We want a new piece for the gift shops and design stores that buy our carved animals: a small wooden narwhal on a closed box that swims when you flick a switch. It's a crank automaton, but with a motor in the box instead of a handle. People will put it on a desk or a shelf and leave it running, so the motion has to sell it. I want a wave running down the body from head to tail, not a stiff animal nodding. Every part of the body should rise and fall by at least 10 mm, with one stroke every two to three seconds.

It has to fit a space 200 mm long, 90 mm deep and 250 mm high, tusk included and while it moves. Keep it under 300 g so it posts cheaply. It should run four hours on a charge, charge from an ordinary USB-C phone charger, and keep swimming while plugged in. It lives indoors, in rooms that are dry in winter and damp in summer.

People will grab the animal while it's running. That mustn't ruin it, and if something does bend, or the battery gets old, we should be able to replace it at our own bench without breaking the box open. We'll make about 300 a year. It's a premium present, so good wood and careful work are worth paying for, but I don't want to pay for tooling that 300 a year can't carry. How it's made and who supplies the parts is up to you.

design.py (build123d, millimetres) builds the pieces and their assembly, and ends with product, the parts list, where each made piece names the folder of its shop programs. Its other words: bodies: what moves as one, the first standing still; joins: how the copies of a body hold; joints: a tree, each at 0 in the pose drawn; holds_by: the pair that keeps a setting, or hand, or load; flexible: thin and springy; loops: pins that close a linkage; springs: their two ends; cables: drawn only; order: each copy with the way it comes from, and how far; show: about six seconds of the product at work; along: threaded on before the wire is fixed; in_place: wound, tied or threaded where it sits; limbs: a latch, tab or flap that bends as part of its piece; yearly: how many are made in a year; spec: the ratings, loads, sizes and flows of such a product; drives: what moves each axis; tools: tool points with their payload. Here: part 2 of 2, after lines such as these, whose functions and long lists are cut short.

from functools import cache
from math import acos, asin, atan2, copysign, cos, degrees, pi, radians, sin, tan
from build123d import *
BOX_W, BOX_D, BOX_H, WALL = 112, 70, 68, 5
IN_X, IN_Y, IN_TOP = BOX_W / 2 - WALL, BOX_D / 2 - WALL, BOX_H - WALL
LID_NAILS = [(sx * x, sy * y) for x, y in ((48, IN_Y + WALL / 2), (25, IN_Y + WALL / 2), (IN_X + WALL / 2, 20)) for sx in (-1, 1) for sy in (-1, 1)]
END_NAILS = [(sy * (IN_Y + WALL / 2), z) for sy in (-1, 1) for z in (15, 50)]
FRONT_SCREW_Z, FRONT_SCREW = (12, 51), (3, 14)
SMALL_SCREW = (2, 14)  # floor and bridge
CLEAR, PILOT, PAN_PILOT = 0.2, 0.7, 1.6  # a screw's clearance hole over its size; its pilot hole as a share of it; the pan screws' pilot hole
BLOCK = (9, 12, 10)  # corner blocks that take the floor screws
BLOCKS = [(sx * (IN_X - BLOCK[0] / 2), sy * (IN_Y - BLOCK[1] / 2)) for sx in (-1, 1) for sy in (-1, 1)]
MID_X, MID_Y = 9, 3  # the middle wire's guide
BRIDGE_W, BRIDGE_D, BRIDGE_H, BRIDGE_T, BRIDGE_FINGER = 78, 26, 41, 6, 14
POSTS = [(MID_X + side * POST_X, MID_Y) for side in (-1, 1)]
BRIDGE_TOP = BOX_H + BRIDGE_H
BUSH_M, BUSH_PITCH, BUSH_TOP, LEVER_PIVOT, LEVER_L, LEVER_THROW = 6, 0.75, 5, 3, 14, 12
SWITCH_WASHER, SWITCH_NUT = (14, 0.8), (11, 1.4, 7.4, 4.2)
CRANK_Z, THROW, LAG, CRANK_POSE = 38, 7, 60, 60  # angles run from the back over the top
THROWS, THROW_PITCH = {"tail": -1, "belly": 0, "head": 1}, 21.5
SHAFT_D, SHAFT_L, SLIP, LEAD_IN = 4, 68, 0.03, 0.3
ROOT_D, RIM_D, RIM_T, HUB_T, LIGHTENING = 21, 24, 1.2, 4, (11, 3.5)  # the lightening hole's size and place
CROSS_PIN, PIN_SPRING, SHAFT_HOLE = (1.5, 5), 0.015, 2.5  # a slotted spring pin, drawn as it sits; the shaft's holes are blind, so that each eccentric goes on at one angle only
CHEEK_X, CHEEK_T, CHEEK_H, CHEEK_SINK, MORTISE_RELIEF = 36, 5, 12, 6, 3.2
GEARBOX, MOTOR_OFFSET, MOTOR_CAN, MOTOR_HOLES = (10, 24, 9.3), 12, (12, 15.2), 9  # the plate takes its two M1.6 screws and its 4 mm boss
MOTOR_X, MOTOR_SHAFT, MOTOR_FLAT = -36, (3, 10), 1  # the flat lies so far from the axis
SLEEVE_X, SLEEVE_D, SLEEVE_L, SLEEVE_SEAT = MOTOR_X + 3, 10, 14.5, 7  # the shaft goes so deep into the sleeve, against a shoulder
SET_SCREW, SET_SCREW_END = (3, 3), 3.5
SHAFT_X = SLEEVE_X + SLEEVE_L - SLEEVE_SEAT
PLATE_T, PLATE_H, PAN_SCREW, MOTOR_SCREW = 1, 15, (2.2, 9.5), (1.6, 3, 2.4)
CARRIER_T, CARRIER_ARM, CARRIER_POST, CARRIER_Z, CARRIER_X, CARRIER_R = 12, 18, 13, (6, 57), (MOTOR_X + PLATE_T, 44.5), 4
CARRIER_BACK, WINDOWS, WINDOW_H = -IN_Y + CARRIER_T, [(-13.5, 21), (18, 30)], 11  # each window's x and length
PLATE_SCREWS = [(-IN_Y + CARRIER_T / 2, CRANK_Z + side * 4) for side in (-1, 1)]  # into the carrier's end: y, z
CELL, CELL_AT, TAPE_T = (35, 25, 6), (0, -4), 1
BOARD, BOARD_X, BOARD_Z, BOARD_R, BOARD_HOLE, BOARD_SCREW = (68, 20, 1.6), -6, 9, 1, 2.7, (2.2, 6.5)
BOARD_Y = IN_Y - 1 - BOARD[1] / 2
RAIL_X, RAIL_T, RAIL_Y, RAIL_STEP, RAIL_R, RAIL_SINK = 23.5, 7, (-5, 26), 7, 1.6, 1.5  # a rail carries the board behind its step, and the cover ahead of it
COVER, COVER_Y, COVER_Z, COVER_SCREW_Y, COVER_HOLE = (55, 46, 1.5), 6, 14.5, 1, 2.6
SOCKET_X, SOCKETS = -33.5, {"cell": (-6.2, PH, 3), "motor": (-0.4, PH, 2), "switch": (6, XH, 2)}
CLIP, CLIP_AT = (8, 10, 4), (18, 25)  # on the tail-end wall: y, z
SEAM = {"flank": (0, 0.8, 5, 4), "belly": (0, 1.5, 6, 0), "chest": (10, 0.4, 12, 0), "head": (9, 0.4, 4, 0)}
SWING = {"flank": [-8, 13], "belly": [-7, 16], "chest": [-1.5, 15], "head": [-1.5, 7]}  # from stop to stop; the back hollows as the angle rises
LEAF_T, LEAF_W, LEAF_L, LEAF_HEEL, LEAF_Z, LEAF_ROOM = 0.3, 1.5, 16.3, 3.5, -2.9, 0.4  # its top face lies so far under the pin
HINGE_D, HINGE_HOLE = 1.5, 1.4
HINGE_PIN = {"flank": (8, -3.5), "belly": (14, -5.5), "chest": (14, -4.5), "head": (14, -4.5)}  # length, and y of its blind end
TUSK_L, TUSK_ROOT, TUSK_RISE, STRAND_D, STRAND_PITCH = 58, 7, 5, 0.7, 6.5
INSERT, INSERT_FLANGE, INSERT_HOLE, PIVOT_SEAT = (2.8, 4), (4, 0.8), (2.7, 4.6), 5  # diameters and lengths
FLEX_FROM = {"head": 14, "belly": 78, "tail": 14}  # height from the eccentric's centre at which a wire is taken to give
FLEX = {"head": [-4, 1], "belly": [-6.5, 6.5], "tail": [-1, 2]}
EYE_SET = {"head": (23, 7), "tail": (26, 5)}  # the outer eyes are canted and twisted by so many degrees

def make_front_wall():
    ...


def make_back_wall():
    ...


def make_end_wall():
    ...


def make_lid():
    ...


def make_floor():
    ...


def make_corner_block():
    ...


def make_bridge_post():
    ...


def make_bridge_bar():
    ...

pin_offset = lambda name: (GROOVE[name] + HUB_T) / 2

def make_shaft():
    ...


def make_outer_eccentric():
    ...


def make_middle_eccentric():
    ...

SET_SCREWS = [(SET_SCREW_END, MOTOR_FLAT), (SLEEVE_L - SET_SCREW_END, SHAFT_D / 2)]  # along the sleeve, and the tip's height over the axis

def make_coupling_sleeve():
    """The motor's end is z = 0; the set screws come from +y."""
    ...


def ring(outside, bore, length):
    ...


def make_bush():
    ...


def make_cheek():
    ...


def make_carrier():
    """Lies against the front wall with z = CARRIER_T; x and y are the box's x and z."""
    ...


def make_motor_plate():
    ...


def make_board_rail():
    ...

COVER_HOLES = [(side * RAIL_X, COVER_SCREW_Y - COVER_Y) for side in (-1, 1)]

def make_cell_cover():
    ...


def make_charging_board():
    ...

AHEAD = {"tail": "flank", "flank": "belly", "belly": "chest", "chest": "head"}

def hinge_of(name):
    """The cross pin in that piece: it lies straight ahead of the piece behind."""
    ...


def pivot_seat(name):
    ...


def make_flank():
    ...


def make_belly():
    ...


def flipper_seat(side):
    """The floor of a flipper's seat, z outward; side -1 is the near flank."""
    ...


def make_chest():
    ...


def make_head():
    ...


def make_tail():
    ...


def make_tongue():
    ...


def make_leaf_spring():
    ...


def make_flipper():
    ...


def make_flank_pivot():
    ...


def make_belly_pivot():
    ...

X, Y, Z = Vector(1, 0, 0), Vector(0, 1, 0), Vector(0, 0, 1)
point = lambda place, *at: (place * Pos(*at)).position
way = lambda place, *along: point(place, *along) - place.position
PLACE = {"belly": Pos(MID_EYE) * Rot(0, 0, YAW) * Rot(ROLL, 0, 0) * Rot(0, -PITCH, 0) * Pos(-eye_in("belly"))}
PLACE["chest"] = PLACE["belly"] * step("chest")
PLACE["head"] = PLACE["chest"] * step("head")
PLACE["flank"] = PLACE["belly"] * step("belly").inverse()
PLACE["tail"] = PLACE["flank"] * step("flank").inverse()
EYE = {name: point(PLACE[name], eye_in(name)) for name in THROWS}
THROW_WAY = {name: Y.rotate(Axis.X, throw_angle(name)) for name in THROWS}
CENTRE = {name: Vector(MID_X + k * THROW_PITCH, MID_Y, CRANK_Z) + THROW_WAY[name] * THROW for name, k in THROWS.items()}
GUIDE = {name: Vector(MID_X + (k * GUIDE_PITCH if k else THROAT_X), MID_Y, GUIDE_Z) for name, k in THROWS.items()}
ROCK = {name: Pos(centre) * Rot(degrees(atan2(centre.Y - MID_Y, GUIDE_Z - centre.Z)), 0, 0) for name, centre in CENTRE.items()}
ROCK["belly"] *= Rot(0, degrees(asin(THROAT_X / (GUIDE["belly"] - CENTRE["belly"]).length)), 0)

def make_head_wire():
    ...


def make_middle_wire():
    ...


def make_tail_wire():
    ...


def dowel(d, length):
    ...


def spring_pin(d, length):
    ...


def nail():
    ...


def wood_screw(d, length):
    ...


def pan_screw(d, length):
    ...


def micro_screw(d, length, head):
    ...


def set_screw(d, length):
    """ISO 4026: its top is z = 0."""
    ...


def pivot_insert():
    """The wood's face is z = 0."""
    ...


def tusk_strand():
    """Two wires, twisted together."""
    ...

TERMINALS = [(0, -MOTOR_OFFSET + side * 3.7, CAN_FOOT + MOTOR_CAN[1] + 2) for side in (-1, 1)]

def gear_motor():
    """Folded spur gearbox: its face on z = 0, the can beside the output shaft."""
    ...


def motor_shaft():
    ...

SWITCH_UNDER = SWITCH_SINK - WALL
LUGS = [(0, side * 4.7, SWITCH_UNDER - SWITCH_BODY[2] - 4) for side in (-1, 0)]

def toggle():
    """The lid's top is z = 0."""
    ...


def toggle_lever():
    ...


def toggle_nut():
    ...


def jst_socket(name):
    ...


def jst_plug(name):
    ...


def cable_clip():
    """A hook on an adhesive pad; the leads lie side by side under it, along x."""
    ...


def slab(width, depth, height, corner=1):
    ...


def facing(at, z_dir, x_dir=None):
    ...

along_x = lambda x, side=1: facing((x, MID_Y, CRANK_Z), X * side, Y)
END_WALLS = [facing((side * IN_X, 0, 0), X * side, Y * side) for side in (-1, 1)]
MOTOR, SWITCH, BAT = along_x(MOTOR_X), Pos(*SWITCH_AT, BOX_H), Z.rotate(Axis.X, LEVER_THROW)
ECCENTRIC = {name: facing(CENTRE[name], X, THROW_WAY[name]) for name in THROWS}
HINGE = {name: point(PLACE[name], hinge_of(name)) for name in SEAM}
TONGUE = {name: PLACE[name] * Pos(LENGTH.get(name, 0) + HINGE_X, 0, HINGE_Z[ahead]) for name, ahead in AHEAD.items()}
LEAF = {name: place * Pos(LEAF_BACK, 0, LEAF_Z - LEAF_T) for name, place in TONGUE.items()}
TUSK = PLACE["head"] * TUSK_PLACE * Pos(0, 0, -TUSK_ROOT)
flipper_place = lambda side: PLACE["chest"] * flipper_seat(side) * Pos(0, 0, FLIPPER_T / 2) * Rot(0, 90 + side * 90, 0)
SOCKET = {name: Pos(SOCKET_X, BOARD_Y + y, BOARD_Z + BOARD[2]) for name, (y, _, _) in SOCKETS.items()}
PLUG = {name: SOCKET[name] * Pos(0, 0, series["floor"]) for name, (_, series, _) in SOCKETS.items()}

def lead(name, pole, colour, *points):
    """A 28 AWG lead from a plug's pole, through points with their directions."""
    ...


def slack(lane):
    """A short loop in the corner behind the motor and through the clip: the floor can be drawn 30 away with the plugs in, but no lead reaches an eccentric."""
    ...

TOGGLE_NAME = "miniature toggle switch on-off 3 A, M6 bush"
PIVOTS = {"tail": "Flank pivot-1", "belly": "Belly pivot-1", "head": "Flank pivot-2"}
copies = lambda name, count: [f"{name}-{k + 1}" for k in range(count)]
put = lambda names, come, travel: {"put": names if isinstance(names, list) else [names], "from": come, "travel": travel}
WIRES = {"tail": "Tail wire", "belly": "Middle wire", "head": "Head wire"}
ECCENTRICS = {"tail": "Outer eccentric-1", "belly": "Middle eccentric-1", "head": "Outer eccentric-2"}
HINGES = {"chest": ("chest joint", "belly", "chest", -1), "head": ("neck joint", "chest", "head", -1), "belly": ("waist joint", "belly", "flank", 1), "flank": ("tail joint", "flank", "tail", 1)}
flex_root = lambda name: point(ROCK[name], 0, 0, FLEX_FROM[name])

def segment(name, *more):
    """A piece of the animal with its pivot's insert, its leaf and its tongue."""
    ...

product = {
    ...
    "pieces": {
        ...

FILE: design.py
        # Only the toggle's bush and lever are brass; its case is moulded and its lugs are insulated
        "Toggle switch": {"bought": TOGGLE_NAME, "material": "brass", "finish": "brass", "grams": 3.5,
                          "threads": [{"male": True, "d": BUSH_M, "pitch": BUSH_PITCH, "from": [0, 0, SWITCH_UNDER], "to": [0, 0, BUSH_TOP]}]},
        "Toggle lever": {"bought": TOGGLE_NAME, "material": "brass", "finish": "brass", "grams": 1},
        "Toggle washer": {"bought": "brass washer for an M6 switch bush", "material": "brass", "finish": "brass"},
        "Toggle nut": {"bought": "knurled dress nut M6 x 0.75", "material": "brass", "finish": "brass",
                       "threads": [{"male": False, "d": BUSH_M, "pitch": BUSH_PITCH, "from": [0, 0, 0], "to": [0, 0, SWITCH_NUT[3]]}]},
        "Battery": {"bought": "lithium polymer cell 602535, 3.7 V 0.5 Ah, with protection board and thermistor", "finish": "aluminium", "grams": 10},
        **{f"{name.title()} socket": {"bought": "JST {name} socket B{0}B-{name}-{socket code}, {amps} A".format(poles, **series), "material": "PA6", "finish": "white plastic"}
           for name, (_, series, poles) in SOCKETS.items()},
        **{f"{name.title()} plug": {"bought": "JST {name} plug {plug code}-{0}, {amps} A".format(poles, **series), "material": "PA6", "finish": "white plastic"}
           for name, (_, series, poles) in SOCKETS.items()},
        "Cable clip": {"bought": "self-adhesive cable clip %g x %g" % CLIP[:2], "material": "PA6", "finish": "white plastic"},
        "Battery tape": {"bought": "double-sided foam tape", "material": "foam", "finish": "white plastic"},
    },
    "bodies": {
        "frame": [],
        "crankshaft": ["Shaft-1", *ECCENTRICS.values(), *copies("Cross pin", 3), "Coupling sleeve-1", *copies("Set screw", 2), "Motor shaft-1"],
        **{title.lower(): [f"{title}-1"] for title in WIRES.values()},
        "tail": ["Tail-1", "Tongue-1", "Leaf spring-1", "Pivot insert-1", "Flank pivot-1"],
        "flank": ["Flank-1", "Tongue-2", "Leaf spring-2", "Tail hinge pin-1"],
        "belly": ["Belly-1", "Tongue-3", "Leaf spring-3", "Hinge pin-1", "Pivot insert-2", "Belly pivot-1"],
        "chest": ["Chest-1", "Tongue-4", "Leaf spring-4", "Hinge pin-2", *copies("Flipper", 2)],
        "head": ["Head-1", "Hinge pin-3", "Pivot insert-3", "Flank pivot-2", "Tusk strand-1"],
        "lever": ["Toggle lever-1"],
    },
    "joins": [
        *[[a, b, "glue"] for a in ("Front wall-1", "Back wall-1") for b in ("End wall-1", "End wall-2", "Lid-1")],
        *[[a, "Lid-1", "glue"] for a in ("End wall-1", "End wall-2", "Bridge post-1", "Bridge post-2")],
        *[[a, "Bridge bar-1", "glue"] for a in copies("Bridge post", 2)],
        *[[f"Corner block-{k + 1}", wall, "glue"] for k in range(4) for wall in (("Front wall-1", "Back wall-1")[k % 2], f"End wall-{k // 2 + 1}")],
        *[[rail, "Floor-1", "glue"] for rail in copies("Board rail", 2)],
        *[[f"{name.title()} socket-1", "Charging board-1", "solder"] for name in SOCKETS], *[[f"{name.title()} plug-1", f"{name.title()} socket-1", "press"] for name in SOCKETS],
        ["Cable clip-1", "End wall-1", "glue"], ["Battery tape-1", "Floor-1", "glue"], ["Battery-1", "Battery tape-1", "glue"],
        ["Cheek-1", "Carrier-1", "glue"], ["Bush-1", "Cheek-1", "glue"],
        *[[f"Cross pin-{k + 1}", piece, "press"] for k, disc in enumerate(ECCENTRICS.values()) for piece in (disc, "Shaft-1")],
        *[[f"{piece}-{k + 1}", f"{name.title()}-1", "glue"] for k, name in enumerate(AHEAD) for piece in ("Tongue", "Leaf spring")],
        *[[pin, f"{name.title()}-1", "press"] for pin, name in zip(["Tail hinge pin-1", *copies("Hinge pin", 3)], SEAM)],
        *[[f"Pivot insert-{k + 1}", f"{name.title()}-1", "press"] for k, name in enumerate(THROWS)],
        *[[flipper, "Chest-1", "glue"] for flipper in copies("Flipper", 2)], ["Tusk strand-1", "Head-1", "glue"],
    ],
    "joints": [
        {"name": "crank", "type": "hinge", "on": "frame", "moves": "crankshaft", "at": [MID_X, MID_Y, CRANK_Z], "axis": -X},
        # The middle loop turns in its wide groove and swivels there, 8 degrees each way from square; the range counts from where it is set
        {"name": "middle loop", "type": "ball", "on": "crankshaft", "moves": "middle wire", "at": CENTRE["belly"], "axis": X, "range": [-14, 14]},
        *[{"name": f"{name} loop", "type": "hinge", "on": "crankshaft", "moves": f"{name} wire", "at": CENTRE[name], "axis": X} for name in EYE_SET],
        # The eye has no stop of its own: the other two wires limit it
        {"name": "middle pivot", "type": "hinge", "on": "middle wire top", "moves": "belly", "at": EYE["belly"], "axis": way(PLACE["belly"], 0, -1, 0), "range": [-15, 25]},
        *[{"name": title, "type": "hinge", "on": on, "moves": moves, "at": HINGE[name], "axis": way(PLACE[name], 0, side, 0), "range": SWING[name]} for name, (title, on, moves, side) in HINGES.items()],
        {"name": "toggle", "type": "hinge", "on": "frame", "moves": "lever", "at": point(SWITCH, 0, 0, LEVER_PIVOT), "axis": -X, "range": [0, 2 * LEVER_THROW], "holds_by": ["Toggle lever-1", "Toggle switch-1"]},
    ],
    "springs": [{"copy": f"Leaf spring-{k + 1}", "from": [name, point(LEAF[name], 0, 0, 0)], "to": [ahead, point(LEAF[name], LEAF_L, 0, 0)]} for k, (name, ahead) in enumerate(AHEAD.items())],
    # The wires are springs too, and each one's bend is taken at one place. As the eyes draw together, the outer two lean 1 degree in their grooves and bend the rest from their loops' necks.
    "limbs": [{"name": f"{title.lower()} top", "of": f"{title}-1", "box": [[-40, -10, FLEX_FROM[name]], [40, 10, 140]], "at": flex_root(name),
               "axis": way(ROCK[name], Y if name in EYE_SET else X), "range": FLEX[name]} for name, title in WIRES.items()],
    "loops": [
        # The outer eyes tilt freely on their pivots' long necks
        *[{"between": [f"{name} wire top", name], "type": "ball", "at": EYE[name], "axis": way(PLACE[name], 0, 1, 0)} for name in EYE_SET],
        # Each wire slides and rocks in its guide. An outer guide holds its wire only across the animal: the wire travels along it as it bends
        *[{"between": [title.lower(), "frame"], "type": "slot", "at": GUIDE[name], "axis": X, "along": way(ROCK[name], Z)} for name, title in WIRES.items()],
    ],
    # The animal and its springs ask about 0.004 N m. If it is held, the wires and their open loops give.
    "drives": [{"joint": "crank", "by": ["Gear motor-1", "Motor shaft-1"], "rated": 0.02, "peak": 0.035, "speed": 144}],
    "tools": [{"on": "Tusk strand-1", "at": point(TUSK, 0, 0, TUSK_L + TUSK_ROOT), "payload_kg": 0}],
    # Rails: USB-C, 5 V 0.3 A, feeds the charger (0.2 A), and the motor through a diode; a transistor then parts the cell from the motor, so that it charges and ends its charge alone.
    # The cell, 3.7 V, 0.1 A running and 0.4 A stalled, reaches everything through its plug (plus, minus, thermistor) and a 0.5 A resettable fuse beside it.
    # The motor's circuit: switch plug, toggle, motor plug, motor, and back through a transistor that a voltage supervisor opens under 3.2 V, before the strokes grow too slow.
    # A comparator across a small resistor in that return opens the same transistor after 2 s over 0.25 A, on cell and USB power alike. It is fed from behind the toggle, which resets it.
    # The toggle is the stop: it cuts the motor's plus. Plugs bear 2 A or more and leads 1 A. A lamp lights while the cell charges. There is no brake, encoder, sensor or fan.
    "cables": [
        *[lead("motor", k, colour, *slack(3 - k), ((-43, 10, 23.5 + k), X), ((-30, 10, 23 + 5 * k), X), (point(MOTOR, 0.75, *TERMINALS[k][1:]) - X * 0.6, -Y))
          for k, colour in enumerate(("red", "black"))],
        *[lead("switch", k, "red", *slack(1 - k), ((-48.5, 10 + k, 32), Z), (point(SWITCH, LUGS[k]), (0.3, 0, 1))) for k in range(2)],
        *[lead("cell", k, colour, ((SOCKET_X - 2 + 2 * k, 7, 18), -Z), ((SOCKET_X - 2 + 2 * k, -2, 8), -Y), ((CELL_AT[0] - CELL[0] / 2, CELL_AT[1] - 8 + 2 * k, WALL + TAPE_T + CELL[2] / 2), X))
          for k, colour in enumerate(("red", "black", "white"))],
    ],
    "order": [
        {"put": ["Front wall-1"]}, put("End wall-1", -X, 10), put("Cable clip-1", X, 5), put("End wall-2", X, 10), put("Back wall-1", Y, 10), put(copies("Corner block", 4), -Z, 25),
        {"group": "lid", "steps": [
            {"put": ["Lid-1"]}, put(copies("Bridge post", 2), Z, 10), put(copies("Bridge screw", 2), -Z, 20), put("Bridge bar-1", Z, 10), put(["Edge pin-21", "Edge pin-22"], Z, 15),
            {"put": ["Toggle switch-1", "Toggle lever-1"], "path": [-Z * (BUSH_TOP - SWITCH_UNDER), -BAT * LEVER_L]},
            *[{"put": [name], "path": [Z * BUSH_TOP, BAT * LEVER_L]} for name in ("Toggle washer-1", "Toggle nut-1")]]},
        put("@lid", Z, 25), put(copies("Edge pin", 12), Z, 15), put(copies("Edge pin", 16)[12:], -X, 15), put(copies("Edge pin", 20)[16:], X, 15),
        {"group": "drive", "steps": [
            {"put": ["Carrier-1"]}, {"group": "cheek", "steps": [{"put": ["Cheek-1"]}, put("Bush-1", X, 8)]}, put("@cheek", Y, 10),
            {"group": "crank", "steps": [
                {"put": ["Shaft-1"]}, *[move for k, (name, disc) in enumerate(ECCENTRICS.items()) for move in (put(disc, X, SHAFT_L), put(f"Cross pin-{k + 1}", -THROW_WAY[name], 8))],
                put("Coupling sleeve-1", -X, 10), put("Set screw-2", Z, 6)]},
            put("@crank", -X, 10),
            {"group": "motor", "steps": [{"put": ["Gear motor-1", "Motor shaft-1"]}, put("Motor plate-1", X, 15), put(copies("Motor screw", 2), X, 15)]},
            put("@motor", -X, 20), put(copies("Plate screw", 2), -X, 12), put("Set screw-1", Z, 6)]},
        {"put": ["@drive"], "path": [-X * (CARRIER_X[1] + 0.5 - IN_X + BLOCK[0]), -Z * BOX_H]}, put(copies("Front screw", 2), -Y, 20),
        # Each wire goes up through lid and bridge eye first; its open loop passes over the shaft, and is sprung over the thin rim into its groove. It comes out the same way.
        *[{"put": [f"{title}-1"], "in_place": "opened"} for title in WIRES.values()],
        # Each piece goes over its tongue a little low, so that the leaf's tip passes onto the ledge, and is lifted against the leaf to take its pin.
        {"group": "animal", "steps": [
            *segment("tail")["steps"],
            segment("flank"), put("@flank", way(PLACE["flank"], X), 14), put("Tail hinge pin-1", way(PLACE["flank"], Y), 15),
            segment("belly"), put("@belly", way(PLACE["belly"], X), 14), put("Hinge pin-1", way(PLACE["belly"], Y), 18),
            segment("chest", *[put(f"Flipper-{k + 1}", way(PLACE["chest"] * flipper_seat(side), Z), 10) for k, side in enumerate((-1, 1))]),
            put("@chest", way(PLACE["belly"], X), 14), put("Hinge pin-2", way(PLACE["chest"], Y), 18),
            segment("head"), put("@head", way(PLACE["chest"], X), 14), put("Hinge pin-3", way(PLACE["head"], Y), 18), put("Tusk strand-1", way(TUSK, Z), 10)]},
        put("@animal", way(PLACE["belly"], Y), 30),
        *[put(pivot, way(PLACE[name], -Y), 12) for name, pivot in PIVOTS.items()],
        {"group": "floor", "steps": [
            {"put": ["Floor-1"]}, put(copies("Board rail", 2), Z, 5), {"group": "board", "steps": [{"put": ["Charging board-1"]}, put([f"{name.title()} socket-1" for name in SOCKETS], Z, 5)]},
            put("@board", Z, 5), put(copies("Board screw", 2), Z, 10), put("Battery tape-1", Z, 5), put("Battery-1", Z, 10), put("Cell cover-1", Z, 5), put(copies("Cover screw", 2), Z, 10),
            put([f"{name.title()} plug-1" for name in SOCKETS], Z, 8)]},
        put("@floor", -Z, 25), put(copies("Floor screw", 4), -Z, 18),
    ],
    "show": [{"move": {"toggle": 2 * LEVER_THROW}, "seconds": 0.5}, {"move": {"crank": 720}, "seconds": 5, "steady": True}, {"move": {"toggle": 0}, "seconds": 0.5}],
    "spec": {"grams": 210, "volts": 3.7, "watts": 0.35, "run_hours": 4},
}

if __name__ == "__main__":
    end_wall, post, block, pin, tongue, leaf, pivot = make_end_wall(), make_bridge_post(), make_corner_block(), nail(), make_tongue(), make_leaf_spring(), make_flank_pivot()
    small_screw, board_screw, disc, flipper, rail = wood_screw(*SMALL_SCREW), pan_screw(*BOARD_SCREW), make_outer_eccentric(), make_flipper(), make_board_rail()
    on_insert = lambda name: PLACE[name] * pivot_seat(name) * Pos(0, 0, INSERT_FLANGE[1])
    hinge_pin = lambda name: PLACE[name] * Location(hinge_of(name) + Y * HINGE_PIN[name][1], (-90, 0, 0)) * dowel(HINGE_D, HINGE_PIN[name][0])
    assembly = Compound(children=[
        facing((0, -IN_Y, 0), -Y, X) * make_front_wall(),  # Front wall-1
        facing((0, IN_Y, 0), Y, -X) * make_back_wall(),  # Back wall-1
        *[place * end_wall for place in END_WALLS],  # End wall
        Pos(0, 0, IN_TOP) * make_lid(),  # Lid-1
        facing((0, 0, WALL), -Z, X) * make_floor(),  # Floor-1
        *[Pos(x, y, WALL) * block for x, y in BLOCKS],  # Corner block
        *[facing((x - BRIDGE_T / 2, y, BOX_H), X, Y) * post for x, y in POSTS],  # Bridge post
        Pos(MID_X, MID_Y, BRIDGE_TOP - BRIDGE_T) * make_bridge_bar(),  # Bridge bar-1
        *[Pos(x, y, BOX_H) * pin for x, y in LID_NAILS],  # Edge pin
        *[place * Pos(x, y, WALL) * pin for place in END_WALLS for x, y in END_NAILS],  # Edge pin
        *[Pos(x, y, BRIDGE_TOP) * pin for x, y in POSTS],  # Edge pin
        *[facing((0, -BOX_D / 2, z), -Y, X) * wood_screw(*FRONT_SCREW) for z in FRONT_SCREW_Z],  # Front screw
        *[facing((x, y, 0), -Z) * small_screw for x, y in BLOCKS],  # Floor screw
        *[facing((x, y, IN_TOP), -Z) * small_screw for x, y in POSTS],  # Bridge screw
        SWITCH * toggle(),  # Toggle switch-1
        SWITCH * Location((0, 0, LEVER_PIVOT), (LEVER_THROW, 0, 0)) * toggle_lever(),  # Toggle lever-1
        SWITCH * ring(SWITCH_WASHER[0], BUSH_M + CLEAR, SWITCH_WASHER[1]),  # Toggle washer-1
        SWITCH * Pos(0, 0, SWITCH_WASHER[1]) * toggle_nut(),  # Toggle nut-1
        facing((0, CARRIER_BACK, 0), -Y, X) * make_carrier(),  # Carrier-1
        along_x(CHEEK_X) * make_cheek(),  # Cheek-1
        along_x(CHEEK_X + CHEEK_T, -1) * make_bush(),  # Bush-1
        along_x(SHAFT_X) * make_shaft(),  # Shaft-1
        *[ECCENTRIC[name] * disc for name in ("tail", "head")],  # Outer eccentric
        ECCENTRIC["belly"] * make_middle_eccentric(),  # Middle eccentric-1
        *[place * Location((-RIM_D / 2, 0, pin_offset(name)), (0, 90, 0)) * spring_pin(*CROSS_PIN) for name, place in ECCENTRIC.items()],  # Cross pin
        along_x(SLEEVE_X) * make_coupling_sleeve(),  # Coupling sleeve-1
        *[Pos(SLEEVE_X + along, MID_Y, CRANK_Z + tip + SET_SCREW[1]) * set_screw(*SET_SCREW) for along, tip in SET_SCREWS],  # Set screw
        MOTOR * gear_motor(),  # Gear motor-1
        MOTOR * motor_shaft(),  # Motor shaft-1
        MOTOR * make_motor_plate(),  # Motor plate-1
        *[MOTOR * Pos(0, side * MOTOR_HOLES / 2, PLATE_T) * micro_screw(*MOTOR_SCREW) for side in (-1, 1)],  # Motor screw
        *[facing((MOTOR_X, y, z), -X) * pan_screw(*PAN_SCREW) for y, z in PLATE_SCREWS],  # Plate screw
        *[facing((side * RAIL_X, 0, 0), X, Y) * rail for side in (-1, 1)],  # Board rail
        Pos(0, BOARD_Y, BOARD_Z) * make_charging_board(),  # Charging board-1
        *[Pos(side * RAIL_X, BOARD_Y, BOARD_Z + BOARD[2]) * board_screw for side in (-1, 1)],  # Board screw
        Pos(0, COVER_Y, COVER_Z) * make_cell_cover(),  # Cell cover-1
        *[Pos(x, COVER_Y + y, COVER_Z + COVER[2]) * board_screw for x, y in COVER_HOLES],  # Cover screw
        facing((-IN_X, *CLIP_AT), X, Y) * cable_clip(),  # Cable clip-1
        SOCKET["motor"] * jst_socket("motor"),  # Motor socket-1
        SOCKET["switch"] * jst_socket("switch"),  # Switch socket-1
        SOCKET["cell"] * jst_socket("cell"),  # Cell socket-1
        PLUG["motor"] * jst_plug("motor"),  # Motor plug-1
        PLUG["switch"] * jst_plug("switch"),  # Switch plug-1
        PLUG["cell"] * jst_plug("cell"),  # Cell plug-1
        Pos(*CELL_AT, WALL) * slab(CELL[0] - 5, CELL[1] - 5, TAPE_T),  # Battery tape-1
        Pos(*CELL_AT, WALL + TAPE_T) * slab(*CELL, 2),  # Battery-1
        ROCK["tail"] * make_tail_wire(),  # Tail wire-1
        ROCK["belly"] * make_middle_wire(),  # Middle wire-1
        ROCK["head"] * make_head_wire(),  # Head wire-1
        PLACE["tail"] * make_tail(),  # Tail-1
        PLACE["flank"] * make_flank(),  # Flank-1
        PLACE["belly"] * make_belly(),  # Belly-1
        PLACE["chest"] * make_chest(),  # Chest-1
        PLACE["head"] * make_head(),  # Head-1
        *[place * Rot(90, 0, 0) * tongue for place in TONGUE.values()],  # Tongue
        *[place * leaf for place in LEAF.values()],  # Leaf spring
        hinge_pin("flank"),  # Tail hinge pin-1
        *[hinge_pin(name) for name in ("belly", "chest", "head")],  # Hinge pin
        *[flipper_place(side) * flipper for side in (-1, 1)],  # Flipper
        TUSK * tusk_strand(),  # Tusk strand-1
        *[PLACE[name] * pivot_seat(name) * pivot_insert() for name in THROWS],  # Pivot insert
        *[on_insert(name) * pivot for name in ("tail", "head")],  # Flank pivot
        on_insert("belly") * make_belly_pivot(),  # Belly pivot-1
    ])
